Our customers run small servers and network racks in offices and shops, where even short mains failures stop work.
We want an online UPS (uninterruptible power supply) of the 1 kVA class that lies in a 19 inch rack or stands as a tower.

1. Volume is 20,000 a year. It is a middle-priced product: cost matters, but not ahead of safety or easy service.
2. It gives at least 900 W at 230 V, with no break when mains fails or returns, and at least 2 minutes on battery at that load.
3. It fits 2U of an EIA-310 rack, on a shelf: at most 88 mm high, between rails 450 mm apart. Depth is at most 360 mm over everything but the cords.
4. Our present rack ears must fit. Each takes four M4 screws, 25.5 mm apart in depth and 49 mm in height, centred on the case height; the first pair is 17.5 mm behind the case front. Tower feet are a separate accessory.
5. Mass is at most 13 kg. One person carries it with batteries in, any way up.
6. Display and keys read upright in both positions. The user changes them over without tools.
7. The user renews the batteries from the front while the load runs, with at most a screwdriver and no loose screws. The batteries are a sealed type sold by several makers.
8. Mains enters by an IEC C14 inlet. At least six outlets take C14 plugs, and some of them can be shed to save battery.
9. The rear has USB type B, nine-way RS-232, an emergency-off contact, a surge-protected RJ45 line in and out, a slot for a future network card, and a port for extra batteries.
10. Rooms reach 35 °C. Air enters at the front and leaves at the rear.
11. It meets IEC 62040-1. A 12 mm finger reaches no mains part, also with the battery compartment open. Earth bond is at most 0.1 ohm.
12. We assemble boards, wind, wire and test in house, and have a press shop. Suppliers cover machining, castings, extrusions, mouldings, coating, cut sheet goods and catalogue parts.

---

**What the load asks of the battery**

I size the power stage for 1,000 W, to keep a margin over the 900 W asked. I allow 110 W of loss, an estimate still to be tested. From a 24 V battery that is 1,110 / 24 = 46 A, and 1,110 / 20 = 55.5 A when the battery is nearly flat.

A single 12 V block would have to give twice that, beyond common 50 A connectors. Three blocks would ease the current, but each weighs 2.5 kg and the unit comes to 11.0 kg with two. A third makes 13.5 kg, over the limit. So there are two sealed 12 V 9 Ah blocks of a common size, 151 x 94 x 65 mm.

**Where five kilos of lead go**

Upright, a block is 94 mm high and does not fit 2U. It lies on its side, 65 mm high.

Side by side, with their short edges to the front, two blocks take 188 mm of width. One behind the other they take 151 mm, which leaves 37 mm more for the power board. They make a pack 155 mm wide and 214 mm long. The bay stands at the left, and 266 mm of width remains for a power board of 244 x 208 mm.

A galvanised steel partition and a bay rail form the bay. The partition's end folds across behind the pack as its stop. The rail is the left wall and roof, and its wall carries the pack when the unit stands as a tower on its battery end. The heavy end is then at the bottom.

**No changeover when mains fails**

Mains is rectified and boosted to a link of two 370 V halves about neutral, and in normal running an inverter makes the output from that link. Only an overload or a fault returns the load to filtered mains, through a bypass relay. The battery converter feeds the same link, so a mains failure changes only the source. The peak of 230 V is 325 V, so 370 V leaves room to form the sine. Each half has a 450 V capacitor, and the 900 V transistors face 740 V.

The board is four-layer FR4 on ten standoffs, 7 mm above the steel floor, which has a 0.5 mm flame-retardant film on it. The control card stands upright on a header to save board area.

**Air that has to pass the fins**

At a rise of 15 K, 110 W needs 110 / (1.2 x 1,005 x 15) = 0.006 m3/s, or 6 l/s. The front plate has 197 holes of 5 mm, 38.7 cm2 in all, so the mean speed there is 1.6 m/s. One 80 mm fan at the rear, rated at 50 CFM (24 l/s) in free air, draws the flow.

Three sinks, sawn from one aluminium 6063 extrusion, carry six power transistors. Their tops are 19.9 mm below the cover, and air would take that open way. A folded polycarbonate baffle closes most of it, and film walls stand 1.2 mm from the fin tips. Film needs only a cutting die and a fold, and it insulates.

**A square display that turns**

A dot-matrix screen could turn its picture, but the keys would stay sideways and the screen costs more than a segment LCD. A round insert could turn in place. The LCD's visible area and three keys need a circle of 81 mm before any wall is added, which leaves no rim in a front 86 mm high.

So the display is a 76 mm square on a stem. It pulls out 17 mm, turns 90 degrees between stops, and goes back into its square pocket. At full pull its rear plate is 1 mm clear of the bezel's face. The stem runs in a sleeve 25 mm long, and a steel plate on its end limits both pull and turn. Two tongues in the bezel hold the display in.

**Changing the pack while the load runs**

A blind connector behind the pack would have to line up after 214 mm of sliding. I use two-pole 50 A plugs in front instead, where the user sees them. Two alike mate when one is turned over, so one type also serves the extra-battery port.

The left bezel hides the plugs and snaps on. Each arm is 2.6 mm thick at its root and bends 1.4 mm over about 26.6 mm, a strain of 1.5 x 2.6 x 1.4 / 26.6² = 0.8 %. ABS bears about 1.5 % repeatedly, but the root is drawn sharp and needs a radius, as a notch can double the strain. Behind it, a retainer with two captive screws holds the pack. The pack's film sleeve has a pull tab and 2.4 mm of spare width for other makers' blocks.

**Two shells, nearly one shape**

A deep tray with a flat lid would put walls 84 mm high round the assembler's hands. I split the case at mid height into two shells. They share their bends and differ in holes and in the place of one rear tab, so most of the tooling serves both.

The sheet is 1 mm steel, stamped and bent. The countersinks are 0.7 mm deep, and 0.8 mm sheet would leave only 0.1 mm under them. Most M3 threads in the sheets are extruded collars, 2.1 mm long with the sheet, about four turns. The shells, front plate and two small rear covers are powder coated, with lapping faces and earth points masked. The other sheets, rear panel included, are galvanised.

**Mouldings and the rear face**

At 20,000 a year, injection moulds pay for the bezels, display parts and card guide, all in flame-retardant ABS. They need draft and even walls, about 2.2 mm on the bezels. Slides form the left bezel's barbs.

The rear panel carries the fan, the data ports, the card slot and the battery port. A separate outlet plate takes the inlet and two strips of four C13 outlets, so mains parts snap in and are wired on the bench. Each strip has its own leads, so that a relay on the power board can shed one. The relays, mains filter, charger and small board parts are left out of the program.

**Order of assembly**

1. Press the standoffs into the base, have it coated, lay the film, and fit the partition with the rail.
2. Put the display through the right bezel, fit its stop plate, screw the bezel to the front plate, and fix that to the base.
3. Fit the finished power board: lower it 16 mm to the rear, then slide it forward under the display's stem and set it down on its standoffs.
4. Lower the loaded rear panel and move it back against the base's lip. Connect the leads, passing three of them through the baffle's slot, and fix the baffle.
5. Lower the cover 8 mm to the rear, push it forward and screw it down.
6. Slide in the pack, fit the retainer, join the plugs and snap on the left bezel.

**Check against the brief**

1. Volume and cost: the processes suit 20,000 a year; not costed.
2. Output, no break and run time: to be tested. I estimate about 3 minutes at 1,000 W if the battery may run down to 20 V. The 50 A limit shortens that, but at 900 W, where it acts only at 1,010 / 50 = 20.2 V, about 3 minutes remain by estimate.
3. Size: met, at 86.5 mm high, 438 mm wide and 321 mm deep over the keys and the emergency-off plug; the limits are 88, 450 and 360 mm.
4. Ears: met, with eight M4 clinch nuts on the given pattern.
5. Mass: met, at 11.0 kg as drawn; 2 kg is left for the relays, filter, charger and small parts not drawn. The pack is held both ways with 0.5 mm of play; carrying shocks are to be tested.
6. Display: met, by hand with stops at both ends. The feel of the tongues is to be tested.
7. Battery change: met for access, with a screwdriver and captive screws. Running the load with the pack out is to be tested. The bezel's pull, about 27 N by estimate, is to be tested.
8. Inlet and outlets: met, with eight outlets. Shedding four of them is to be tested.
9. Rear ports: met for the connectors and the slot. The surge protection is to be tested.
10. Cooling: the direction is met, front to rear. At 6 l/s, air leaves at about 50 °C in a 35 °C room. The fan's flow in the case and part temperatures are to be tested.
11. Safety: the largest opening from the front into the power side is a 9 mm slot, and the fan guard's gaps are under 6 mm, so the 12 mm finger is kept out. With the pack out, steel sheet still parts the bay from the power side. The earth bond and the rest of the standard are to be tested.
12. Making: met. The steel sheets suit our press shop, we assemble and wire and can wind the transformer, and the other parts come by the suppliers' trades listed.

**What I accept**

- At 1,000 W the 50 A plugs would carry about 55 A in the last moments of a discharge. At 900 W it is about 50 A. A plug run over its rating can overheat, so the control card must end the discharge at 50 A, a limit not in the model yet. At 1,000 W that comes at 1,110 / 50 = 22.2 V, which costs run time.
- Some air bypasses the sinks, for 12.5 mm stays open between the baffle and the partition. If the transistors test too hot, the baffle must reach across.
- Warmed air passes behind the battery bay on its way to the fan, which does the blocks no good. This stays open: their temperature must be worked out against the makers' limit, and the pack's stop may need an insulating film.
- The display is meant to be turned with the unit standing on its battery end, not held in the air.
- The tower needs its feet, which the brief makes a separate accessory.

design.py (build123d, millimetres) builds the pieces and their assembly, and ends with product, the parts list, where each made piece names the folder of its shop programs. Its other words: bodies: what moves as one, the first standing still; joins: how the copies of a body hold; joints: a tree, each at 0 in the pose drawn; after: joints that move first; holds_by: the pair that keeps a setting, or hand, or load; lifted: off the floor for this move; stops: copies that meet at the end of a range; followers: pushed along until they touch; cables: drawn only; order: each copy with the way it comes from, and how far; show: about six seconds of the product at work; comes_out: pulls right out; slack: loose by nature, but captive; limbs: a latch, tab or flap that bends as part of its piece; yearly: how many are made in a year; spec: the ratings, loads, sizes and flows of such a product; turn: leaves its place by turning; tools: tool points with their payload. Part 1 of 2:

FILE: design.py
"""2U rack/tower online UPS, 1 kVA. The front of the steel case lies at y = 0."""
import math
from build123d import *

# Case: two half shells, one turned over on the other
W, D, H = 438, 282, 86.5
MID = H / 2
T = 1  # all steel sheet; bends have an inside radius of T
BEND, RELIEF = 2 * T, 2.5 * T
SEAM, SEAM_GAP = 42, 0.1  # height of the seam on the right; the left one mirrors it about the middle
HEM, HEM_Y, HEM_L = 8, 162, 210  # flanges turned in along the seam
LIP, TAB, TAB_R = 4, 5.7, 4.4  # rear lip, and its screw tabs from the outside
TAB_XS, TAB_Z = (-205.5, -2.5, 205.5), 40
M3_CLEAR, M4_CLEAR, SUNK, COLLAR = 3.4, 4.5, 4.8, 1.1
CLINCH_M3, CLINCH_M4 = (4.2, 6.3, 1.5), (5.4, 7.9, 2)  # hole, body and height of a clinch nut
EAR_YS, EAR_ZS = (17.5, 43), (MID - 24.5, MID + 24.5)  # M4 for the ears of a 19 inch rack (EIA-310, 2U)
FRONT_Y, FRONT_XS, SIDE_Z = 8, (-204, 0, 204), 35.5
FRONT_FLANGE, EAR_FLANGE = 15, 50
WALL_X, WALL_YS = -44, (22, 204)  # screws of the partition
TOP_SCREWS = [(x, FRONT_Y) for x in FRONT_XS] + [(WALL_X, y) for y in WALL_YS]
RAIL_SCREWS, STOP_FEET, FOOT_SCREW = [(-212, y) for y in WALL_YS], [(x, 221.5) for x in (-175, -95)], (39.5, 251)
FLOOR_SCREWS = TOP_SCREWS[1:] + RAIL_SCREWS + STOP_FEET + [FOOT_SCREW]
SIDE_SCREWS = [(side * W / 2, FRONT_Y, SIDE_Z) for side in (-1, 1)]
VENT, VENT_PITCH = 5, 6.5
VENT_FIELDS = [(-5, 27, 9, 6), (92, MID, 13, 11)]  # x, z, columns, rows
BUSH, BUSH_D, BUSH_FLATS = (18, 0, 60), 20.6, 18.5  # strain relief of the battery leads

# Battery bay
BAY_XS, BAY_TOP, BAY_END, MOUTH = (-205, -49.5), 74.3, 214.5, 0.3  # the mouth is so much wider all round than the guides behind it
BAY_X = sum(BAY_XS) / 2
ROOF_SCREWS = [(y, 80) for y in (45, 180)]  # y and z
BLOCK, BLOCK_PLAY, TABS = (151, 94, 65), 2.4, (-62, 22)  # 12 V 9 Ah block on its side
FILM, FOAM, PACK_H, PULL_Z = 0.8, 12, 73, 12
FUSE, FUSE_TILT, SPACER, SPACER_XS = (50, 16, 20), 35, (30, 24), (-58, 58)  # between the blocks
PACK_PAD, PACK_PAD_XS = (36, 80, 6), (-55, 55)  # on the blocks
LEAD, LEAD_X, LEAD_Z = 6.2, -23, 69  # leads of 12 mm2 run out over the blocks, between the pads
PACK_W, PACK_L = BLOCK[0] + BLOCK_PLAY + 2 * FILM, 2 * (BLOCK[1] + FOAM) + 2 * FILM + 0.4
CAPTIVES, RETAINER_STEP = [(-210.5, 64), (-42, 24)], -165
PLUG_W, PLUG_T, PLUG_L, PLUG_NOSE = 35, 16, 48, 15  # two-pole 50 A battery connector
PLUG_HOLES, PLUG_HOLE_AT, PLUG_POLES = 19, 28, 16
PLUG_AT = (-78, -11, BUSH[2])

# Bezels, drawn with z toward the viewer and y = 0 at mid height
BEZEL, BEZEL_H, TAPER, CHAMFER, WALL, FACE = 28, 86, 2.5, 2.5, 2.2, 2.5
SPLIT, SPLIT_GAP = 40.5, 0.15
BAND_XS, BAND_H, BAND = (-204.5, 120.5), 68.5, 0.6
LEFT_LOUVRES, RIGHT_LOUVRES = (-62.6, 6), (85.2, 2)  # middle, columns
COLUMN, BLADE, VALLEY, SLATS, SLAT_PITCH, SLAT_GAP, LOUVRE_BACK = 32.3, 25.5, 2.2, 16, 4, 2.4, 23.4
ARMS = ((-212, -1), (39, 1))  # snap arms: the edge that catches, and its side
ARM_W, ARM_T, ARM_NOTCH, ARM_ROOT, ARM_TIP, BARB = 14.3, 2.6, 21, 24.5, -7.5, 1.4
ARM_SLOTS, LEAD_IN = (4.2, 9), 1.5  # the wide slot lets the bezel swing out by its left end
GUIDE_PEG, GUIDE_PEG_W, GUIDE_PEG_TIP = (-210.5, -24), 5, -9  # holds the bezel sideways
DISPLAY_X, POCKET, POCKET_Z, SCOOP_W, SCOOP = 166.5, 78, 12, 67, 7
TONGUE_W, TONGUE_SLOT, DETENT, DETENT_Z = 15, 18, 38.1, 15  # detent tongues
SLEEVE_D, SLEEVE_Z, STEM_D, PULL, FINGER, LUG_H = 30, -13, 24, 17, 8, 2.5
BEZEL_BOSSES = [(DISPLAY_X + u, v) for u in (-26, 26) for v in (-26, 26)] + [(45.3, 0)]

# Display, from the back of its rear plate
DISPLAY, DISPLAY_T, PLATE, PLATE_T, DISPLAY_WALL = 76, BEZEL - POCKET_Z, 77.2, 2, 1.8
INNER_Z, LCD_Z, PCB = 13.7, 8, 1.6
WINDOW, WINDOW_T, VIEW, VIEW_Y = 72, 0.5, (59, 37), 5.8
KEY, KEY_XS, KEY_Y, KEY_PROUD = (20, 2.6), (-21, 0, 21), -28.2, 0.8
KEY_SLOT = (63, 3.4)
KEY_BAR_Y, KEY_BAR, KEY_T, PEG, STAKE_D, STAKE_T = -16.7, 3.4, 1.3, 1.5, 2.6, 0.6
SWITCH_H, CLICK = 4.3, 0.25
DISPLAY_SCREWS = [(-31, 31), (31, 31), (-10.5, -22.6), (10.5, -22.6)]
STEM_L, STOP_SCREWS, CABLE_HOLE = POCKET_Z - SLEEVE_Z + PULL, [(0, -8.2), (0, 8.2)], (15, 7)

# Rear, as x and z
REAR, INSIDE = D - T, D - 2 * T
REAR_FLANGES = [(-195, -13), (8, 200)]
FRAME_SCREWS = [(x, z) for x in TAB_XS for z in (TAB, H - TAB)] + [(TAB - W / 2, TAB_Z), (W / 2 - TAB, H - TAB_Z)]
PLATE_EDGE, PLATE_FLANGE = 5, (55, 197)  # the outlet plate's edges are turned in along the outlets
INLET, INLET_CUT = (184.5, MID), (20, 27.5)  # IEC 60320 C14
STRIPS, STRIP_CUT, OUTLET_PITCH = [(114, MID + dz) for dz in (-18.75, 18.75)], (99, 32.5), 24.6  # IEC 60320 C13
PLATE_SCREWS = [(x, MID + side * dz) for x, dz in ((47.5, 33.8), (210, 27.3)) for side in (-1, 1)]
PLATE_STUDS, PANEL_STUD, EARTH_SCREW = [(183.5, 72.3), (52, 45.7)], (30.5, 77.4), (-31, 75.3)
CORD_CLIP, CORD_SLOT = (192, 72.3), (200.5, 59.2)
PORT, PORT_PITCH, BRACKET_X, BRACKET_Y = (24.5, 33), 47, 39, 219
PORT_SCREWS = [(PORT[0], PORT[1] + side * PORT_PITCH / 2) for side in (-1, 1)]
BRACKET_SCREWS = [(BRACKET_X, PORT[1] + side * 10) for side in (-1, 1)]
PLUG_SCREWS = [(INSIDE - PLUG_HOLE_AT, PORT[1] + side * PLUG_HOLES / 2) for side in (-1, 1)]  # y and z
SLOT, SLOT_PITCH = (0, 42.2), 47
SLOT_CUT, CARD_X, SOCKET_PITCH, SOCKET_BOSS = (23, 40), 5, 36, 4.5
SLOT_SCREWS = [(SLOT[0], SLOT[1] + side * SLOT_PITCH / 2) for side in (-1, 1)]
GUIDE_SCREWS = [(17, 56.5), (25, 56.5)]
EPO, EPO_PITCH, EPO_LOCKS = (-29, 28.3), 28, 14
EPO_SCREWS = [(EPO[0], EPO[1] + side * EPO_PITCH / 2) for side in (-1, 1)]
PORT_BOARD_X, SURGE_BOARD_X, POST_H = -47.2, -195, 5
DSUB, DSUB_PITCH, USB = (PORT_BOARD_X - 6.3, 50.4), 25, (PORT_BOARD_X - 5.5, 16.8)  # DE-9 and USB type B
JACK_SCREWS = [(DSUB[0], DSUB[1] + side * DSUB_PITCH / 2) for side in (-1, 1)]
JACKS = [(SURGE_BOARD_X - 6.5, z) for z in (22.5, 46.9)]  # RJ45
BOARD_SCREWS = [(PORT_BOARD_X - POST_H, 28.6), (SURGE_BOARD_X - POST_H, 34.7)]
DSUB_PEGS, JACK_PEGS, JACK_PEG_PITCH, PORT_LEAD = -9.1, -6.2, 11.43, (58, -31)  # behind the panel
USB_LEGS, POST_LEGS, POST_PINS, POST_DRILL = -8.85, -3.5, [(-2.5, 0), (2.5, 0)], 1.5
FAN, FAN_S, FAN_T, FAN_PITCH, FAN_BORE, FAN_HUB, WIRE = (-105.5, MID), 80, 25, 71.5, 76.4, 35, 1.6
FAN_SCREWS = [(FAN[0] + a * FAN_PITCH / 2, FAN[1] + b * FAN_PITCH / 2) for a in (-1, 1) for b in (-1, 1)]
GUARD_RINGS = (8, 15.25, 22.5, 29.75, 37)

# Power board and what stands on it, as x and y
BOARD_XS, BOARD_YS, BOARD_Z, LINER = (-36, 208), (20, 228), 8, 0.5
DECK = BOARD_Z + PCB
POSTS = [(x, y) for x in (-30, 202) for y in (26, 124, 222)] + [(76, 26), (96, 110), (86, 222), (18, 152)]
SINKS = [(-4, 66), (118, 66), (118, 154)]  # battery converter, inverter, rectifier
SINK_L, SINK_H, SPINE, FOOT, FINS, FIN_L, FIN_PITCH, FIN_Z = 70, 56, 6, 7, 8, 24, 6.5, 9
SINK_FEET = [(-SPINE - FOOT / 2, y) for y in (-25, 25)]
SINK_SCREWS = [(x + u, y + v) for x, y in SINKS for u, v in SINK_FEET]
PAD, DEVICE_T, DEVICE_YS, DEVICE_HOLE, DEVICE_LEGS = 0.3, 5, (-15, 15), FIN_Z + 1.5 * FIN_PITCH, 2.6  # TO-247
DEVICES = [(x + PAD + DEVICE_LEGS, y + v) for x, y in SINKS for v in DEVICE_YS]
TRANSFORMER, CHOKES, LINK_CAPS, TERMINALS = (40, 66), [(150, 98), (150, 126)], [(65.5, 152), (65.5, 191)], [(33, 152), (6, 152)]
DEVICE_PINS, DEVICE_DRILL = [(0, -5.45), (4, 0), (0, 5.45)], 1.5  # the middle leg is cranked, for creepage
TRANSFORMER_PINS, TRANSFORMER_DRILL = [(x, y) for x in (-18, 18) for y in (-15, 0, 15)], 3
CHOKE_PINS, CHOKE_DRILL = [(0, 8), (0, -8)], 1.5
CAP_PINS, CAP_DRILL = [(0, -5), (0, 5)], 2
TERMINAL_PINS, TERMINAL_DRILL, TERMINAL_H, LUG_T = [(x, y) for x in (-3.5, 3.5) for y in (-3.5, 3.5)], 2, 8, 1
LUG_TURNS = [(-142, 90), (-110, 40)]  # toward the front plug, and toward the rear one
HEADER, HEADER_ROWS, CARD_FACE = (200, 70), 14, 204
MAINS_IN, MAINS_OUT, FAN_PLUG, MAINS_PITCH = (178, 221), (143, 221), (-30, 210), 7.62
CARD_PLUGS = {"display": (41, -24), "ports": (41, -5), "slot": (41, 10), "stop": (41, 23)}  # on the control card
BAFFLE_YS, BAFFLE_SLOT, DUCT_H, DUCT_GAP = (SINKS[0][1] - SINK_L / 2 - 3, SINKS[2][1] + SINK_L / 2), (190, 79), 50, 1.2

X, Y, Z = Vector(1, 0, 0), Vector(0, 1, 0), Vector(0, 0, 1)
UP, DOWN = (Align.CENTER, Align.CENTER, Align.MIN), (Align.CENTER, Align.CENTER, Align.MAX)
CUT = Mode.SUBTRACT


# ---- Features

def facing(way, *points):
    return [Plane(point, z_dir=way).location for point in points]


def at_y(y, spots):
    return [(x, y, z) for x, z in spots]


def at_z(z, spots):
    return [(x, y, z) for x, y in spots]


def block(xs, ys, zs, mode=Mode.ADD):
    with Locations((min(xs), min(ys), min(zs))):
        Box(*[abs(b - a) for a, b in (xs, ys, zs)], align=Align.MIN, mode=mode)


def drafted(at, size, height, taper=0.5, r=0, mode=Mode.ADD):
    """A block that rises or hangs from its base and narrows as it goes."""
    with BuildSketch(Plane(at)) as base:
        RectangleRounded(*size, r) if r else Rectangle(*size)
    return extrude(base.sketch, height, taper=taper, mode=mode)


def pins(spots, d, z, height, taper=0.5, mode=Mode.ADD):
    """Round bosses or cored holes that rise or hang from z and narrow as they go."""
    with Locations(*facing(Z if height > 0 else -Z, *at_z(z, spots))):
        Cone(d / 2, d / 2 - abs(height) * math.tan(math.radians(taper)), abs(height), align=UP, mode=mode)


def flange(corner, out, up, width, height, t=T):
    """An edge flange with its reliefs; corner is the middle of the outside corner, from which height is measured."""
    section = Plane(corner, x_dir=out, z_dir=out.cross(up))
    with Locations(section):
        Box(2.5 * t, t, width + 3, align=(Align.MAX, Align.MIN, Align.CENTER), mode=CUT)
    with BuildSketch(section) as angle:
        with Locations((-height, height)):
            RectangleRounded(2 * height, 2 * height, 2 * t)
            RectangleRounded(2 * (height - t), 2 * (height - t), t, mode=CUT)
        Rectangle(3 * t, height, align=(Align.MAX, Align.MIN), mode=Mode.INTERSECT)
    extrude(angle.sketch, width / 2, both=True)


def pierce(way, d, points):
    with Locations(*facing(way, *points)):
        Cylinder(d / 2, 2 * T, mode=CUT)


def collars(way, d, points):
    """Extruded, tapped holes that stand on the sheet's face."""
    with Locations(*facing(way, *points)):
        Cylinder((d + T) / 2, min(COLLAR, 0.4 * d), align=UP)
        Cylinder(d / 2, 2 * COLLAR, mode=CUT)


def countersinks(way, points, d=SUNK, hole=M3_CLEAR):
    with Locations(*facing(way, *points)):
        CounterSinkHole(hole / 2, d / 2, T, 90)


def opening(spots, size, r=0.5):
    with Locations(*spots):
        RectangleRounded(*size, r, mode=CUT)


# ---- Steel sheet

def half_shell(hand):
    """Floor, walls and rear lips; hand is -1 for the shell that is turned over."""
    with BuildPart() as shell:
        block((BEND - W / 2, W / 2 - BEND), (0, D - RELIEF), (0, T))
        for side, high in ((1, SEAM - SEAM_GAP), (-1, H - SEAM - SEAM_GAP)):
            flange((side * W / 2, (D - RELIEF) / 2, 0), side * X, Z, D - RELIEF, high)
            flange((side * W / 2, HEM_Y, high), Z, -side * X, HEM_L, HEM)
            flange((side * W / 2, D, (RELIEF + high) / 2), Y, -side * X, high - RELIEF, LIP)
        flange((0, D, 0), Y, Z, W - 2 * RELIEF, LIP)
        with BuildSketch(Plane.XZ.offset(-D)):  # screw tabs
            with Locations(*[(hand * x, 0) for x in TAB_XS]):
                SlotCenterToCenter(2 * TAB, 2 * TAB_R, rotation=90)
            with Locations((-W / 2, TAB_Z)):
                SlotCenterToCenter(2 * TAB, 2 * TAB_R)
            with Locations((0, MID)):
                Rectangle(W - 2 * RELIEF, H - 2 * RELIEF, mode=Mode.INTERSECT)
        extrude(amount=T)
        with BuildSketch(Plane.XZ.offset(-D)):  # mitres
            for side in (-1, 1):
                with Locations((side * W / 2, 0)):
                    Rectangle(4 * LIP, 0.5, rotation=-45 * side)
        extrude(amount=T, mode=CUT)
        pierce(Y, M3_CLEAR, [(hand * x, D, TAB) for x in TAB_XS] + [(TAB - W / 2, D, TAB_Z)])
        pierce(X, M4_CLEAR, [(x, y, EAR_ZS[0]) for x in (-W / 2, W / 2) for y in EAR_YS])
    return shell.part


def make_base():
    with BuildPart() as base:
        add(half_shell(1))
        countersinks(-Z, at_z(0, FLOOR_SCREWS))
        countersinks(-X, SIDE_SCREWS[:1])
        countersinks(X, SIDE_SCREWS[1:])
        pierce(Z, 4.2, at_z(0, POSTS))
    return base.part


def make_cover():
    with BuildPart() as cover:
        add(half_shell(-1))
        countersinks(-Z, [(-x, y, 0) for x, y in TOP_SCREWS])
    return cover.part


def make_front_plate():
    edge, start = W / 2 - T, BAY_XS[1] + 4
    with BuildPart() as plate:
        with BuildSketch(Plane.XZ):
            with Locations((0, MID)):
                Rectangle(2 * (edge - RELIEF), H - 2 * (T + RELIEF))
            opening([(BAY_X, 0)], (BAY_XS[1] - BAY_XS[0] + 2 * MOUTH, 2 * (BAY_TOP + MOUTH)), 1)
            for (x, side), wide in zip(ARMS, ARM_SLOTS):
                opening([(x - side * wide / 2, MID)], (wide, ARM_W))
            opening([(GUIDE_PEG[0], MID + GUIDE_PEG[1])], (GUIDE_PEG_W + 0.4, 5))
            with Locations(BUSH[::2]):
                hole = Circle(BUSH_D / 2, mode=Mode.PRIVATE) & Rectangle(BUSH_FLATS, H, mode=Mode.PRIVATE)
            add(hole, mode=CUT)
        extrude(amount=-T)
        flange((0, 0, H - T), Z, Y, 2 * (edge - RELIEF), FRONT_FLANGE)
        flange(((start + edge - RELIEF) / 2, 0, T), -Z, Y, edge - RELIEF - start, FRONT_FLANGE)
        for side in (-1, 1):
            flange((side * edge, 0, MID), side * X, Y, H - 2 * (T + RELIEF), EAR_FLANGE)
            pierce(X, CLINCH_M4[0], [(side * edge, y, z) for y in EAR_YS for z in EAR_ZS])
            collars(-side * X, 3, [(side * (edge - T), FRONT_Y, SIDE_Z)])
        collars(-Z, 3, [(x, FRONT_Y, H - 2 * T) for x in FRONT_XS])
        collars(Z, 3, [(x, FRONT_Y, 2 * T) for x in FRONT_XS[1:]])
        pierce(Y, CLINCH_M3[0], at_y(0, CAPTIVES))
        pierce(Y, M3_CLEAR, [(x, 0, MID + v) for x, v in BEZEL_BOSSES])
        pierce(Y, SLEEVE_D + 1, [(DISPLAY_X, 0, MID)])
        vents = [(x + at.position.X, 0, z + at.position.Y) for x, z, *count in VENT_FIELDS for at in GridLocations(VENT_PITCH, VENT_PITCH, *count)]
        pierce(Y, VENT, vents)
    return plate.part


def make_partition():
    (left, right), low, high = BAY_XS, T + RELIEF, BAY_TOP - T
    middle, length = sum(WALL_YS) / 2, WALL_YS[1] - WALL_YS[0] + 10
    with BuildPart() as wall:
        block((right, right + T), (1.5, BAY_END + T - RELIEF), (low, H - low))
        for z, way in ((T, -Z), (H - T, Z)):
            flange((right, middle, z), way, X, length, 12)
            collars(-way, 3, [Vector(WALL_X, y, z) - way * T for y in WALL_YS])
        flange((right + T, BAY_END + T, (low + high) / 2), Y, -X, high - low, right - left + 2 * T)  # stop for the pack
        flange((BAY_X, BAY_END, T), -Z, Y, 130, 12)  # and its foot
        collars(Z, 3, at_z(2 * T, STOP_FEET))
        pierce(X, M3_CLEAR, [(right, *spot) for spot in ROOF_SCREWS])
    return wall.part


def make_bay_rail():  # the bay's left wall and its roof
    (left, right), hook = BAY_XS, BAY_END + 2 * T + 0.1
    ys = (2, hook - RELIEF)
    middle, length = sum(ys) / 2, ys[1] - ys[0]
    with BuildPart() as rail:
        block((left - T, left), ys, (T + RELIEF, BAY_TOP))
        flange((left, middle, T), -Z, -X, length, 11.5)
        flange((left - T, middle, BAY_TOP + T), Z, X, length, right - left + T)
        flange((right, middle, BAY_TOP), X, Z, length, 10)  # screwed to the partition
        flange((BAY_X, hook, BAY_TOP + T), Y, -Z, 130, 10)  # hooks behind the pack's stop
        collars(Z, 3, at_z(2 * T, RAIL_SCREWS))
        collars(-X, 3, [(right - T, *spot) for spot in ROOF_SCREWS])
    return rail.part


def make_retainer():
    (screw_x, screw_z), (end, _), (left, right) = *CAPTIVES, BAY_XS
    low, step, top = PULL_Z + 3, BUSH[2] - PLUG_W / 2 - 2, BAY_TOP + 2
    with BuildPart() as plate:
        with BuildSketch(Plane.XZ) as outline:
            Polygon((left - 1.5, low), (end + 6.5, low), (end + 6.5, step), (RETAINER_STEP, step), (RETAINER_STEP, top), (screw_x - 5.5, top),
                    (screw_x - 5.5, screw_z - 7), (left - 1.5, screw_z - 7), align=None)
            fillet(outline.vertices(), 2)
            with Locations((BAY_X, (low + step) / 2)), GridLocations(8, 8, 12, 2):  # the bay breathes
                Circle(2, mode=CUT)
        extrude(amount=T)
        flange((BAY_X, 0, low), -Z, -Y, right - left - 8, 10)
        flange(((RETAINER_STEP + right) / 2, 0, step), Z, -Y, right - RETAINER_STEP - 10, 10)  # the plugs lie over this ledge
        pierce(Y, 5.6, at_y(0, CAPTIVES))
    return plate.part

def make_rear_panel():
    with BuildPart() as panel:
        with BuildSketch(Plane.XZ):
            with Locations((0, MID)):
                RectangleRounded(W - 2 * BEND - 0.2, H - 2 * (T + BEND), 1)
            opening([(sum(PLATE_FLANGE) / 2, MID)], (PLATE_FLANGE[1] - PLATE_FLANGE[0] + 2, H - 2 * PLATE_EDGE + 0.8))  # behind the outlet plate
            opening([(198, CORD_SLOT[1])], (14, 14), 2)
            opening([(PLATE_STUDS[1][0], 38.5)], (12, 29), 2)
            opening([PORT], (PLUG_T + 1, PLUG_W + 2))
            opening([SLOT], SLOT_CUT)
            opening([EPO], (7.4, 19))
            opening([DSUB], (11.4, 20.5), 2)  # DE-9, mounted from behind
            with Locations(DSUB):
                SlotCenterToCenter(DSUB_PITCH, 3.2, rotation=90, mode=CUT)
            opening([USB], (11.6, 12.6))
            opening(JACKS, (13.6, 16))
            with Locations(FAN):
                Circle(FAN_BORE / 2, mode=CUT)
                with PolarLocations(41, 4, 45):  # the guard's legs pass here
                    SlotOverall(11, 4.4, mode=CUT)
        extrude(amount=T)
        for x0, x1 in REAR_FLANGES:
            flange(((x0 + x1) / 2, 0, T), -Z, -Y, x1 - x0, 8)
            flange(((x0 + x1) / 2, 0, H - T), Z, -Y, x1 - x0, 8)
        collars(-Y, 3, at_y(-T, FRAME_SCREWS + PLATE_SCREWS + PORT_SCREWS))
        collars(-Y, 2, at_y(-T, SLOT_SCREWS))
        pierce(Y, CLINCH_M4[0], at_y(0, [EARTH_SCREW]))
        pierce(Y, M3_CLEAR, at_y(0, BRACKET_SCREWS + EPO_SCREWS + BOARD_SCREWS))
        pierce(Y, 4, at_y(0, [PANEL_STUD]))
        countersinks(Y, at_y(0, FAN_SCREWS), 6.5, 5.2)
    return panel.part

def make_outlet_plate():
    left, right = 43, W / 2 - LIP - 0.5
    with BuildPart() as plate:
        with BuildSketch(Plane.XZ):
            with Locations(((left + right) / 2, MID)):
                RectangleRounded(right - left, H - 2 * PLATE_EDGE, 1.5)
            opening([(right, 0), (right, H)], (35, 22))  # clear of the shells' tabs
            opening([(right, H - TAB_Z)], (13, 13))
            opening([INLET], INLET_CUT, 1)
            opening(STRIPS, STRIP_CUT, 1)
            with Locations(CORD_SLOT):
                SlotOverall(8.5, 4.4, rotation=120, mode=CUT)
        extrude(amount=-T)
        for z, way in ((PLATE_EDGE, -Z), (H - PLATE_EDGE, Z)):
            flange((sum(PLATE_FLANGE) / 2, T, z), way, -Y, PLATE_FLANGE[1] - PLATE_FLANGE[0], 8)
        pierce(Y, M3_CLEAR, at_y(0, PLATE_SCREWS))
        pierce(Y, 4, at_y(0, PLATE_STUDS))
        collars(-Y, 3, at_y(0, [CORD_CLIP]))
    return plate.part


def make_slot_cover():
    with BuildPart() as cover:
        with BuildSketch():
            RectangleRounded(54, 25.5, 1)
        extrude(amount=T)
        countersinks(Z, [(side * SLOT_PITCH / 2, 0, T) for side in (-1, 1)], 3.7, 2.3)
    return cover.part


def make_port_cover():
    with BuildPart() as cover:
        with BuildSketch():
            RectangleRounded(PORT_PITCH - 0.5, 20, 2)
            SlotCenterToCenter(PORT_PITCH, 2 * TAB_R)
        extrude(amount=T)
        pierce(Z, M3_CLEAR, [(side * PORT_PITCH / 2, 0, 0) for side in (-1, 1)])
    return cover.part


def make_port_bracket():
    x, low, high, foot = PORT[0] + PLUG_T / 2, GUIDE_SCREWS[0][1] - 6, H - 8, FOOT_SCREW[1]
    with BuildPart() as bracket:
        block((x, x + T), (BRACKET_Y + RELIEF, INSIDE - RELIEF), (PORT[1] - 16, low + 12))
        block((x, x + T), (BRACKET_Y + RELIEF, foot - 17), (low, high))
        block((x, x + T), (foot - 17, foot + 17), (T + RELIEF, low))
        flange((x, INSIDE, PORT[1]), Y, X, 32, 12)
        flange((x + T, BRACKET_Y, (low + high) / 2), -Y, -X, high - low, 22)
        flange((x, foot, T), -Z, X, 34, 12)
        collars(Z, 3, [(*FOOT_SCREW, 2 * T)])
        collars(-Y, 3, at_y(INSIDE - T, BRACKET_SCREWS) + at_y(BRACKET_Y, GUIDE_SCREWS))
        collars(X, 3, [(x + T, *spot) for spot in PLUG_SCREWS])
    return bracket.part


def make_display_stop():
    with BuildPart() as stop:
        with BuildSketch():
            Circle(STEM_D / 2 - 0.5)
            RectangleRounded(SLEEVE_D - 0.6, FINGER, 1)
            opening([(0, 0)], [size + 1.5 for size in CABLE_HOLE], 3)
        extrude(amount=-T)
        pierce(Z, 2.4, at_z(0, STOP_SCREWS))
    return stop.part


# ---- Mouldings

def bezel_form(side, inset=0, face=0):
    """The solid front on one side of the split, inset from its outer faces."""
    front, slope = BEZEL - face, math.tan(math.radians(TAPER))
    border = inset * 0.6 + CHAMFER + BEZEL * slope
    with BuildPart() as form:
        drafted((0, 0, 0), (W - 2 * inset, BEZEL_H - 2 * inset), front, TAPER, r=max(3 - inset, 1.5))
        drafted((0, 0, front), (W - 2 * border, BEZEL_H - 2 * border), -front, -45, mode=Mode.INTERSECT)
        drafted((SPLIT + side * (W / 2 + SPLIT_GAP + inset), 0, 0), (W, W), front, mode=Mode.INTERSECT)
    return form.part


def louvre_size(columns):
    return columns * COLUMN + 1.8, SLATS * SLAT_PITCH + 2


def bezel_shell(side, x, columns):
    """A hollow bezel with its sunk band and its louvres."""
    (width, height), top = louvre_size(columns), BEZEL - BAND
    with BuildPart() as bezel:
        add(bezel_form(side))
        add(bezel_form(side, WALL, FACE), mode=CUT)
        drafted((sum(BAND_XS) / 2, 0, BEZEL), (BAND_XS[1] - BAND_XS[0], BAND_H), -BAND, 45, mode=CUT)
        block((x - width / 2 - 1.2, x + width / 2 + 1.2), (-height / 2 - 1.5, height / 2 + 1.5), (LOUVRE_BACK, BEZEL - FACE))
        block((x - width / 2, x + width / 2), (-height / 2, height / 2), (top - VALLEY, top), CUT)
        with BuildSketch(Plane.XZ):
            with Locations((x, top - VALLEY / 2)), GridLocations(COLUMN, 0, columns, 1):
                Trapezoid(BLADE + 2, VALLEY, 65)
        extrude(amount=height / 2, both=True)
        with BuildSketch(Plane.XY.offset(top)):
            with Locations((x, 0)), GridLocations(COLUMN, SLAT_PITCH, columns, SLATS + 1):
                Rectangle(COLUMN - 2, SLAT_GAP)
        extrude(amount=LOUVRE_BACK - top, taper=1, mode=CUT)
    return bezel.part


def arm_notch(x, side):
    with BuildPart() as room:
        drafted((x + side * 12, 0, ARM_TIP - 2), (30, ARM_NOTCH), ARM_ROOT - ARM_TIP + 2, 1)
    return room.part


def snap_arm(x, side):
    """An arm with its barb; the tip is chamfered all round."""
    inner, ramp = 0.15 - ARM_T, ARM_TIP + LEAD_IN
    profile = [(0.15, ARM_ROOT), (-0.1, 0.07 - T), (BARB, -T - 1.05), (BARB, -T - 1.6), (0.2 - LEAD_IN, ARM_TIP), (inner + 0.6, ARM_TIP), (inner + 0.3, ramp), (inner, ARM_ROOT)]
    with BuildPart() as arm:
        drafted((x, 0, ARM_ROOT), (ARM_NOTCH, ARM_W), ARM_TIP - ARM_ROOT)
        chamfer(arm.edges().group_by(Axis.Z)[0].filter_by(Axis.X), LEAD_IN)
        with BuildSketch(Plane.XZ):
            Polygon(*[(x + side * u, z) for u, z in profile][::-side], align=None)
        extrude(amount=ARM_W, both=True, mode=Mode.INTERSECT)
    return arm.part


def guide_peg():
    """A rib on the end wall that runs out into a tapered blade."""
    (x, y), half, root, wall = GUIDE_PEG, GUIDE_PEG_W / 2, BEZEL - FACE + 0.3, WALL - 0.4 - W / 2
    blade = [(half, 0), (half - 0.05, -4), (half - LEAD_IN, GUIDE_PEG_TIP)]
    with BuildPart() as peg:
        drafted((x, y, root), (ARM_NOTCH, 1.8), GUIDE_PEG_TIP - root)
        with BuildSketch(Plane.XZ):
            Polygon((wall, root), (wall, 0), *[(x - u, z) for u, z in blade], *[(x + u, z) for u, z in blade[::-1]], (x + half + 0.3, root), align=None)
        extrude(amount=H, both=True, mode=Mode.INTERSECT)
    return peg.part


def make_left_bezel():
    with BuildPart() as bezel:
        add(bezel_shell(-1, *LEFT_LOUVRES))
        for x, side in ARMS:  # snap arms, each behind a notch in its end wall
            block((x + side * (0.15 - ARM_T), x + side * (5 if side < 0 else 0)), (-ARM_NOTCH / 2, ARM_NOTCH / 2), (ARM_ROOT, BEZEL - FACE + 0.5))
            add(arm_notch(x, side), mode=CUT)
            add(snap_arm(x, side))
        add(guide_peg())
    return bezel.part


def tongue_room(side, width, taper, low):
    with BuildPart() as room:
        drafted((DISPLAY_X + side * (POCKET / 2 + 0.8), 0, BEZEL - FACE), (4.4, width), low - BEZEL + FACE, taper)
    return room.part


def make_right_bezel():
    middle, floor, inner = (DISPLAY_X, 0), POCKET_Z - 2, BEZEL - FACE
    with BuildPart() as bezel:
        add(bezel_shell(1, *RIGHT_LOUVRES))
        drafted((*middle, inner), (POCKET + 3.6, POCKET + 3.6), floor - inner, r=2)
        drafted((*middle, BEZEL), (POCKET, POCKET), POCKET_Z - BEZEL, r=0.6, mode=CUT)
        with BuildSketch(Plane.XZ):  # finger scoops
            with Locations((DISPLAY_X, BEZEL - SCOOP / 2)):
                Trapezoid(SCOOP_W, SCOOP, 45, rotation=180)
        extrude(amount=H / 2, both=True, mode=CUT)
        for side in (-1, 1):  # tongues that catch the display's rear plate
            edge = DISPLAY_X + side * POCKET / 2
            block((edge - side, edge + side), (-TONGUE_SLOT / 2, TONGUE_SLOT / 2), (inner, BEZEL), CUT)
            add(tongue_room(side, TONGUE_SLOT, -2, floor), mode=CUT)
            with BuildSketch(Plane.XZ) as profile:
                tongue = [(40, inner), (39.9, DETENT_Z + 2.8), (DETENT, DETENT_Z + 0.2), (DETENT, DETENT_Z - 0.2), (39.6, POCKET_Z + 0.6), (41.1, POCKET_Z + 0.6), (41.3, inner)]
                Polygon(*[(DISPLAY_X + side * u, z) for u, z in tongue][::side], align=None)
            blank = extrude(amount=TONGUE_W / 2, both=True, mode=Mode.PRIVATE)
            add(blank & drafted((edge, 0, inner), (10, TONGUE_W), -BEZEL, mode=Mode.PRIVATE))
        pins([middle], SLEEVE_D, floor, SLEEVE_Z - LUG_H - floor)  # sleeve for the display's stem
        pins([middle], STEM_D + 0.3, SLEEVE_Z - LUG_H, LUG_H, mode=CUT)
        for side in (-1, 1):  # its end is cut back between two quarter-turn stops
            edge = side * (FINGER / 2 + 0.1)
            block((DISPLAY_X - edge, DISPLAY_X + side * SLEEVE_D), (edge, -side * SLEEVE_D), (SLEEVE_Z - LUG_H, SLEEVE_Z), CUT)
        pins([middle], STEM_D + 0.3, POCKET_Z, SLEEVE_Z - POCKET_Z, mode=CUT)
        for spots, root in ((BEZEL_BOSSES[:4], floor), (BEZEL_BOSSES[4:], inner)):
            pins(spots, 6.4, root, -root)
            pins(spots, 2.4, 0, root, mode=CUT)
    return bezel.part


def make_display_housing(staked=True):
    middle = (0, 0, PLATE_T)
    with BuildPart() as housing:
        drafted(middle, (DISPLAY, DISPLAY), DISPLAY_T - PLATE_T, 1, r=1.2)
        chamfer(housing.edges().group_by(Axis.Z)[-1], 0.4)
        drafted(middle, (DISPLAY - 2 * DISPLAY_WALL,) * 2, INNER_Z - PLATE_T, 1, r=0.8, mode=CUT)
        drafted((0, 0, DISPLAY_T), (WINDOW + 0.4, WINDOW + 0.4), -WINDOW_T, 0, r=0.7, mode=CUT)
        drafted((0, VIEW_Y, DISPLAY_T), VIEW, INNER_Z - DISPLAY_T, 0, r=0.5, mode=CUT)
        drafted((0, KEY_Y, DISPLAY_T), KEY_SLOT, INNER_Z - DISPLAY_T, 0, r=0.5, mode=CUT)
        pins(DISPLAY_SCREWS, 5, INNER_Z, LCD_Z - INNER_Z)
        pins(DISPLAY_SCREWS, 1.8, LCD_Z, INNER_Z - LCD_Z, mode=CUT)
        with Locations(*[(x, KEY_BAR_Y, INNER_Z) for x in KEY_XS]):  # pegs, heat-staked over the key strip
            Cylinder(PEG / 2, KEY_T if staked else KEY_T + STAKE_T * (STAKE_D / PEG) ** 2, align=DOWN)
            if staked:
                with Locations((0, 0, -KEY_T)):
                    Cylinder(STAKE_D / 2, STAKE_T, align=DOWN)
    return housing.part


def make_display_back():
    board = LCD_Z - PCB
    with BuildPart() as back:
        drafted((0, 0, 0), (PLATE, PLATE), PLATE_T, 0, r=1.5)
        chamfer(back.edges().group_by(Axis.Z)[0], 0.6)
        pins([(0, 0)], STEM_D, 0, -STEM_L)
        pins([(0, 0)], STEM_D - 2 * DISPLAY_WALL, PLATE_T, -STEM_L, mode=CUT)
        pins(STOP_SCREWS, 5, 2 - STEM_L, 4.5)
        pins(STOP_SCREWS, 1.8, -STEM_L, 6.5, mode=CUT)
        drafted((0, 0, -STEM_L), CABLE_HOLE, 2, 0, r=3, mode=CUT)
        pins(DISPLAY_SCREWS, 7, PLATE_T, board - PLATE_T)
        pins(DISPLAY_SCREWS, 4.7, 0, board - 3, mode=CUT)
        pins(DISPLAY_SCREWS, 2.5, board, -3, mode=CUT)
    return back.part


def make_key_strip():
    low = INNER_Z - KEY_T
    with BuildPart() as strip:
        drafted((0, KEY_BAR_Y, low), (KEY_SLOT[0] - 4, KEY_BAR), KEY_T, 0, r=1)  # bar and spring arms
        with Locations(*[(x, KEY_BAR_Y) for x in KEY_XS]):
            Hole(PEG / 2 + 0.08)
        with Locations(*[(x + dx, (KEY_Y + KEY_BAR_Y) / 2, low) for x in KEY_XS for dx in (-6.5, 6.5)]):
            Box(1.5, KEY_BAR_Y - KEY_Y, 0.9, align=UP)
        for x in KEY_XS:
            drafted((x, KEY_Y, low), KEY, DISPLAY_T + KEY_PROUD - low, 1, r=0.4)
        chamfer(strip.edges().group_by(Axis.Z)[-1], 0.2)
    return strip.part


def make_card_guide():
    length, (width, height) = INSIDE - BRACKET_Y - 0.2, SLOT_CUT
    screws, bosses = [(SLOT[1] - z, SLOT[0] - x) for x, z in GUIDE_SCREWS], [(side * SOCKET_PITCH / 2, -CARD_X) for side in (-1, 1)]
    with BuildPart() as guide:
        with BuildSketch():
            RectangleRounded(height + 2, width + 2, 1)
            with Locations((screws[0][0], -19)):
                RectangleRounded(13, 21, 1)
            opening([(0, -CARD_X)], (30.4, 8.4))
            with Locations(*screws):
                Circle(M3_CLEAR / 2, mode=CUT)
        extrude(amount=2)
        drafted((0, 0, 2), (height + 0.6, width + 0.6), length - 2, r=1.2)
        drafted((0, 0, length), (height - 5, width - 3), 2 - length, mode=CUT)
        drafted((0, -CARD_X, length), (height - 3, 2.9), 2 - length, mode=CUT)
        pins(bosses, 5, 0, -SOCKET_BOSS)
        pins(bosses, 1.8, -SOCKET_BOSS, SOCKET_BOSS + 0.7, mode=CUT)
    return guide.part


# ---- Film and foam

def make_window():
    with BuildPart() as window:
        with BuildSketch():
            RectangleRounded(WINDOW, WINDOW, 0.6)
            opening([(0, KEY_Y)], KEY_SLOT)
        extrude(amount=-WINDOW_T)
    return window.part


def make_insulator():
    with BuildPart() as sheet:
        block((BOARD_XS[0] - 1, BOARD_XS[1] + 3), (BOARD_YS[0] - 3, BOARD_YS[1] + 3), (0, LINER))
        fillet(sheet.edges().filter_by(Axis.Z), 3)
        pierce(Z, 4.5, at_z(0, POSTS))
    return sheet.part


def make_baffle():  # roof over the sinks, and a wall along the fins of the first
    xs = (SINKS[0][0] - SPINE - FIN_L - DUCT_GAP - FILM, BOARD_XS[1] + 2)
    with BuildPart() as baffle:
        block((xs[0] + 2.5 * FILM, xs[1]), BAFFLE_YS, (0, FILM))
        flange((sum(xs) / 2 + 2, BAFFLE_YS[0], 0), -Y, Z, xs[1] - xs[0] - 4, H - 2.2 - DECK - SINK_H, FILM)
        flange((xs[0], SINKS[0][1] + 1, FILM), -X, -Z, SINK_L, DUCT_H, FILM)
        pierce(Z, M3_CLEAR, [(x - SPINE / 2, y, 0) for x, y in SINKS])
        with BuildSketch():  # the control card's leads come up here, and lie on the roof
            with Locations(BAFFLE_SLOT):
                SlotOverall(40, 8, rotation=90)
        extrude(amount=FILM, mode=CUT)
    return baffle.part


def make_air_guide():  # wall along the fins of the two sinks in line
    x = SINKS[1][0] - SPINE - FIN_L - DUCT_GAP
    with BuildPart() as guide:
        block((x - 20, x - 2 * FILM), BAFFLE_YS, (-FILM, 0))
        flange((x, sum(BAFFLE_YS) / 2, 0), X, -Z, BAFFLE_YS[1] - BAFFLE_YS[0], DUCT_H, FILM)
    return guide.part


def make_pack_sleeve():
    with BuildPart() as sleeve:
        block((2 * FILM - PACK_W / 2, PACK_W / 2 - 2 * FILM), (0, PACK_L), (0, FILM))
        flange((0, PACK_L, 0), Y, Z, PACK_W - 5 * FILM, PACK_H, FILM)
        flange((0, PACK_L, PACK_H), Z, -Y, PACK_W - 5 * FILM, PACK_L, FILM)
        flange((0, 0, PACK_H), -Y, -Z, PACK_W - 5 * FILM, PACK_H - PULL_Z - 1, FILM)
        flange((0, 0, 0), -Y, Z, 60, PULL_Z, FILM)  # the pull tab is part of the floor
        flange((0, FILM, PULL_Z), Z, -Y, 60, 22, FILM)
        for side in (-1, 1):
            flange((side * PACK_W / 2, (PACK_L - 2.5 * FILM) / 2, 0), side * X, Z, PACK_L - 2.5 * FILM, PACK_H - 2, FILM)
        block((LEAD_X - LEAD - 2, LEAD_X + LEAD + 2), (0, 6), (LEAD_Z - LEAD, PACK_H), CUT)  # the leads leave here
    return sleeve.part


def make_pack_spacer():
    with BuildPart() as spacer:
        drafted((0, 0, 0), SPACER, FOAM, 0, r=2)
    return spacer.part


def make_pack_pad():  # holds a block down under the sleeve's roof
    with BuildPart() as pad:
        drafted((0, 0, 0), PACK_PAD[:2], PACK_PAD[2], 0, r=2)
    return pad.part


# ---- Heat sink and boards

def sink_section():
    with BuildSketch() as section:
        with Locations((0, 4)):
            Rectangle(SPINE, SINK_H - 4, align=(Align.MAX, Align.MIN))
        with Locations((-SPINE, 0)):
            Rectangle(FOOT, FIN_Z, align=(Align.MAX, Align.MIN))
        with Locations(*[(-SPINE, FIN_Z + k * FIN_PITCH) for k in range(FINS)]):
            Polygon((0, 1.2), (-FIN_L, 0.75), (-FIN_L, -0.75), (0, -1.2), align=None)
        fillet([v for v in section.vertices() if v.Y < SINK_H - 0.5 or v.X < -SPINE - 1], 0.6)
    return section.sketch


def make_heat_sink():
    with BuildPart() as sink:
        extrude(Plane.XZ * sink_section(), SINK_L / 2, both=True)
        with Locations(*facing(X, *[(0, y, DEVICE_HOLE) for y in DEVICE_YS])):
            Hole(1.5, SPINE + 1)
        with Locations(*facing(-Z, *at_z(0, SINK_FEET))):
            Hole(1.5, FIN_Z + 2)
        with Locations((-SPINE / 2, 0, SINK_H)):
            Hole(1.5, 6.5)
            Hole(1.25, 8.5)
    return sink.part


def bare_board(xs, ys, *holes):
    with BuildPart() as board:
        block(xs, ys, (0, PCB))
        for d, spots in holes:
            with Locations(*spots):
                Hole(d / 2)
    return board.part

def make_power_board():
    leads = [(DEVICE_DRILL, DEVICES, DEVICE_PINS), (TRANSFORMER_DRILL, [TRANSFORMER], TRANSFORMER_PINS), (CHOKE_DRILL, CHOKES, CHOKE_PINS),
             (CAP_DRILL, LINK_CAPS, CAP_PINS), (TERMINAL_DRILL, TERMINALS, TERMINAL_PINS)]
    return bare_board(BOARD_XS, BOARD_YS, (3.2, POSTS + SINK_SCREWS), *[(d, [(x + u, y + v) for x, y in spots for u, v in legs]) for d, spots, legs in leads])


def make_control_card():
    return bare_board((1, 47), (-35, 35))


def make_display_board():
    return bare_board((-35, 35), (-35, 35), (2.7, DISPLAY_SCREWS))


def make_port_board():
    return bare_board((7, 69), (-36, -0.3), (3.2, [(z, DSUB_PEGS) for _, z in JACK_SCREWS]),
                      (2.3, [(USB[1] + side * 6, USB_LEGS) for side in (-1, 1)]), (POST_DRILL, [(BOARD_SCREWS[0][1] + u, POST_LEGS) for u, _ in POST_PINS]))


def make_surge_board():
    return bare_board((10, 60), (-42, -0.3), (3.2, [(z + side * JACK_PEG_PITCH / 2, JACK_PEGS) for _, z in JACKS for side in (-1, 1)]),
                      (POST_DRILL, [(BOARD_SCREWS[1][1] + u, POST_LEGS) for u, _ in POST_PINS]))


# ---- Bought fasteners

def cross(z, span):
    with Locations((0, 0, z)):
        Box(span, span / 4, span * 0.45, align=DOWN, mode=CUT)
        Box(span / 4, span, span * 0.45, align=DOWN, mode=CUT)

def make_pan_screw(d, length, head, high, washer=0, thick=0):
    with BuildPart() as screw:
        Cylinder(head / 2, high + thick, align=UP)
        fillet(screw.edges().sort_by(Axis.Z)[-1], high / 2)
        if washer:
            Cylinder(washer / 2, thick, align=UP)
        Cylinder(d / 2, length - thick, align=DOWN)
        cross(high + thick, head / 2)
    return screw.part


def make_flush_screw(d, length, head, hole):
    with BuildPart() as screw:
        Cone(hole / 2, head / 2, (head - hole) / 2, align=DOWN)
        Cylinder(d / 2, length, align=DOWN)
        cross(0, d * 0.8)
    return screw.part


def make_hexagon(flats, high, bore=0, d=0, length=0, collar=0):
    """A nut, a jack screw or a flange-head screw."""
    with BuildPart() as hexagon:
        with BuildSketch():
            RegularPolygon(flats / 2, 6, major_radius=False)
        extrude(amount=high)
        if collar:
            Cylinder(collar / 2, 0.9, align=UP)
            cross(high, d)
        if bore:
            with Locations((0, 0, high)):
                Hole(bore / 2, high - bool(d))
        if d:
            Cylinder(d / 2, length, align=DOWN)
    return hexagon.part


def make_tube(outer, bore, high):
    with BuildPart() as tube:
        Cylinder(outer / 2, high, align=UP)
        if bore:
            Hole(bore / 2)
    return tube.part


def make_clinch(bore, shank, body, high):
    """A clinch nut, or the ferrule of a captive screw."""
    with BuildPart() as clinch:
        Cylinder(body / 2, high, align=UP)
        Cylinder(shank / 2, T - 0.1, align=DOWN)
        Hole(bore / 2)
    return clinch.part


def make_bush():
    with BuildPart() as bush:
        Cylinder(BUSH_D / 2 - 0.1, T + 0.1, align=DOWN)
        with Locations((0, 0, -T - 0.1)):
            Cone(BUSH_D / 2 - 0.9, BUSH_D / 2 + 0.5, 11, align=DOWN)
        Box(H, BUSH_FLATS - 0.2, H, mode=Mode.INTERSECT)
        Cylinder(BUSH_D / 2 + 1.5, 8, align=UP)
        fillet(bush.edges().sort_by(Axis.Z)[-1], 0.8)
        drafted((0, 0, 8), (2 * LEAD, LEAD), -H, 0, r=3, mode=CUT)
        Box(0.3, H, H, align=DOWN, mode=CUT)
    return bush.part


def make_ring_terminal(barrel=4.5, thick=0.8):
    with BuildPart() as ring:
        with BuildSketch():
            Circle(barrel / 4 + 3.1)
            Rectangle(9, barrel - 0.5, align=(Align.MIN, Align.CENTER))
            Circle(2.15, mode=CUT)
        extrude(amount=thick)
        with Locations(*facing(X, (7.5, 0, barrel / 2 - 0.2))):
            Cylinder(barrel / 2, 9, align=UP)
    return ring.part


# ---- Bought units; those in the rear have z outward, and y toward the battery's side

def keyed(width, height, corner):
    """The outline of IEC 60320 and USB type B, with two corners cut."""
    w, h = width / 2, height / 2
    Polygon((-w, -h), (w, -h), (w, h - corner), (w - corner, h), (corner - w, h), (-w, h - corner), align=None)


def snap_in(size, cut, depth):
    """Flange, body and catches of a connector for a 1 mm panel."""
    drafted((0, 0, 0), size, 2.5, 0, r=1.5)
    drafted((0, 0, 0), (cut[1] - 0.3, cut[0] - 0.3), -depth, 0, r=1.5)
    for side in (-1, 1):
        with BuildSketch(Plane.XZ) as catch:
            Polygon(*[(side * (cut[1] / 2 + u), z) for u, z in ((-0.5, -T - 0.05), (0.6, -T - 0.05), (-0.5, -7))][::-side], align=None)
        extrude(catch.sketch, cut[0] / 2 - 6, both=True)


def make_inlet():  # IEC 60320 C14
    floor, poles = -14.5, [(-7, -2, 13), (7, -2, 13), (0, 2, 16)]
    with BuildPart() as inlet:
        snap_in((31.5, 25), INLET_CUT, 17)
        with BuildSketch(Plane.XY.offset(floor)):
            keyed(24.3, 16.3, 4.5)
        extrude(amount=17, mode=CUT)
        for x, y, length in poles:
            block((x - 1, x + 1), (y - 2, y + 2), (floor, floor + length))
            block((x - 0.4, x + 0.4), (y - 3.15, y + 3.15), (-25, -17))
    return inlet.part


def make_outlet_strip():  # IEC 60320 C13, four on common rails
    spots = [(0, (k - 1.5) * OUTLET_PITCH) for k in range(4)]
    with BuildPart() as strip:
        snap_in((35.5, 102), STRIP_CUT, 19)
        with BuildSketch(Plane.XY.offset(2.5)) as moat:
            with Locations(*spots):
                keyed(32, 23, 6.5)
            fillet(moat.vertices(), 3)
        extrude(amount=-18, mode=CUT)
        with BuildSketch(Plane.XY.offset(2.5)) as boss:
            with Locations(*spots):
                keyed(23, 15.8, 4.5)
            fillet(boss.vertices(), 2)
            with Locations(*spots), Locations((-7, -2), (7, -2), (0, 2)):
                Rectangle(2.6, 5.2, mode=CUT)
        extrude(amount=-18)
        with Locations(*[(x, 0, -19) for x in (-10, 0, 10)]):
            Box(0.8, 6.3, 8, align=DOWN)
    return strip.part


def make_battery_plug():
    """Two alike mate when one is turned over."""
    half, poles = PLUG_W / 2, [(side * PLUG_POLES / 2, 0) for side in (-1, 1)]
    with BuildPart() as plug:
        drafted((0, 0, -PLUG_NOSE), (PLUG_W, PLUG_T), PLUG_NOSE - PLUG_L, 0, r=2.5)
        block((-half, half), (0.1, PLUG_T / 2), (-PLUG_NOSE, 0))
        block((1.4 - half, half - 1.4), (1.2, 6.8), (-PLUG_NOSE, 0), CUT)
        drafted((0, -4, -PLUG_NOSE), (PLUG_W - 3, 5.4), PLUG_NOSE - 0.5, 0)
        chamfer(plug.edges().filter_by_position(Axis.Z, -0.6, -0.4).filter_by_position(Axis.Y, -7, -1), 1.2)
        with Locations(*facing(Y, *[(side * PLUG_HOLES / 2, 0, -PLUG_HOLE_AT) for side in (-1, 1)])):
            Hole(1.8)
        with Locations(*facing(-Z, *at_z(-PLUG_L, poles))):
            Hole(4, 2)
    return plug.part


def make_battery():
    with BuildPart() as battery:
        Box(*BLOCK, align=(Align.CENTER, Align.MIN, Align.CENTER))
        fillet(battery.edges(), 2)
        with Locations(*[(TABS[0], BLOCK[1], side * TABS[1]) for side in (-1, 1)]):  # 6.35 mm tabs
            Box(8, 6, 6.35, align=(Align.CENTER, Align.MIN, Align.CENTER))
    return battery.part


def make_pack_fuse():
    with BuildPart() as holder:
        Box(*FUSE, align=(Align.CENTER, Align.MIN, Align.CENTER))
        fillet(holder.edges().filter_by(Axis.Y), 3)
    return holder.part


def make_dsub():  # DE-9 socket
    with BuildPart() as socket:
        block((-15.4, 15.4), (-6.3, 6.3), (-3.5, 0))
        block((-15.4, 15.4), (-6.3, -3.8), (-12.5, 0))
        block((-9, 9), (-6.3, 5), (-12.5, 0))
        with BuildSketch() as shell:
            Trapezoid(17.4, 8, 80, rotation=180)
            fillet(shell.vertices(), 2.4)
            with Locations(*[(2.77 * (k / 2 - 2), 1.42 * (-1) ** k) for k in range(9)]):
                Circle(0.6, mode=CUT)
        extrude(amount=6)
        with Locations(*[(side * DSUB_PITCH / 2, 0) for side in (-1, 1)]):
            Hole(1.5, 3.5)
    return socket.part


def make_usb():  # USB type B
    with BuildPart() as socket:
        block((-6, 6), (-5.5, 5.5), (-14.8, 1.5))
        with BuildSketch(Plane.XY.offset(1.5)):
            keyed(8.45, 7.8, 1.5)
            Rectangle(5.6, 3.2, mode=CUT)
        extrude(amount=-8.9, mode=CUT)
    return socket.part


def make_jack():  # RJ45
    with BuildPart() as jack:
        block((-7.7, 7.7), (-6.5, 6.5), (-16.5, 1.5))
        block((-5.95, 5.95), (-2, 4.8), (-7.3, 1.5), CUT)
        block((-3.15, 3.15), (-3.7, 1), (-9.5, 1.5), CUT)
        block((-2.03, 2.03), (-5.2, -3.7), (-0.9, 1.5), CUT)
        block((-3.15, 3.15), (-5.2, -3.7), (-9.5, -0.9), CUT)
    return jack.part


def make_board_post():
    with BuildPart() as post:
        block((-3.5, 3.5), (-POST_H, 3.5), (-6, 0))
        Hole(1.5)
    return post.part


def make_epo_header():
    with BuildPart() as header:
        drafted((0, 0, 0), (EPO_PITCH + 7, 9), -4, 0, r=1.5)
        block((-9.3, 9.3), (-3.5, 3.5), (-12, 2))
        block((-3.9, 3.9), (-2.5, 2.5), (-5, 2), CUT)
        for d, pitch in ((3, EPO_PITCH), (2, EPO_LOCKS)):
            with GridLocations(pitch, 0, 2, 1):
                Hole(d / 2)
    return header.part


def make_epo_plug():
    with BuildPart() as plug:
        block((-3.8, 3.8), (-2.4, 2.4), (-4.9, 2))
        block((-9.7, 9.7), (-3.2, 3.2), (2, 9))
        block((-4.8, 4.8), (-5.5, 5.5), (2, 12))
        with Locations((0, 0, 9)), GridLocations(EPO_LOCKS, 0, 2, 1):
            CounterBoreHole(1.1, 2.1, 2)
        with Locations((-1.9, -2, 12), (1.9, -2, 12)):
            Box(2.8, 3.4, 3, align=DOWN, mode=CUT)
    return plug.part


def make_card_socket():
    with BuildPart() as socket:
        block((-15, 15), (-4, 4), (-4, 11))
        block((-13, 13), (-0.9, 0.9), (3, 11), CUT)
        drafted((0, 0, 0), (SOCKET_PITCH + 6, 8), -2, 0, r=1)
        with GridLocations(SOCKET_PITCH, 0, 2, 1):
            Hole(1.2)
    return socket.part


def make_fan_frame():  # 80 mm, holes 71.5 apart
    with BuildPart() as frame:
        with BuildSketch(Plane.XY, Plane.XY.offset(4 - FAN_T)):
            RectangleRounded(FAN_S, FAN_S, 3.5)
        extrude(amount=-4)
        Cylinder(FAN_S / 2 - 0.2, FAN_T, align=DOWN)
        Hole(FAN_BORE / 2)
        Cylinder(FAN_HUB / 2, 3, align=DOWN)
        with PolarLocations(FAN_S / 4, 4, 45):
            Box(FAN_S / 2 - 2, 3, 3, align=DOWN)
        with GridLocations(FAN_PITCH, FAN_PITCH, 2, 2):
            Hole(2.15)
    return frame.part


def make_fan_rotor():
    middle, high = -FAN_T / 2 - 1.5, FAN_T - 4
    with BuildPart() as blade:
        for r, lean, chord in ((FAN_HUB / 2 - 5, 55, 20), (FAN_BORE / 2, 32, 34)):
            with BuildSketch(Plane.YZ.offset(r)):
                with Locations((0, middle)):
                    Rectangle(chord, 1.2, rotation=lean)
        loft()
        with Locations((0, 0, middle)):
            Cylinder(FAN_BORE / 2 - 1, high, mode=Mode.INTERSECT)
    with BuildPart() as rotor:
        with Locations((0, 0, middle)):
            Cylinder(FAN_HUB / 2, high)
        with PolarLocations(0, 7):
            add(blade.part)
    return rotor.part


def make_fan_guard():
    """Rings under two V wires, whose eyes lie between panel and fan."""
    eye, rise = FAN_PITCH / math.sqrt(2), 4.4
    with BuildPart() as leg:
        with BuildLine(Plane.XZ):
            FilletPolyline((4, rise), (41.5, rise), (43.5, -WIRE / 2), (eye - 3.4, -WIRE / 2), radius=1.2)
        with BuildSketch(Plane.YZ.offset(4)):
            with Locations((0, rise)):
                Circle(WIRE / 2 - 0.1)
        sweep()
        with Locations((eye, 0, 0)):
            Cylinder(4.1, WIRE, align=DOWN)
            Hole(2.6, WIRE)
    with BuildPart() as guard:
        with PolarLocations(0, 4, 45):
            add(leg.part)
        with Locations(*facing(X, (0, -2.8, rise), (0, 2.8, rise))):
            Cylinder(WIRE / 2, 6.4)
        with Locations((0, 0, rise - 1.1)):
            for r in GUARD_RINGS:
                Torus(r, WIRE / 2)
    return guard.part


def leads(spots, drill, top=1):
    with Locations(*at_z(top, spots)):
        Cylinder(drill / 2 - 0.15, top + PCB + 1.2, align=DOWN)
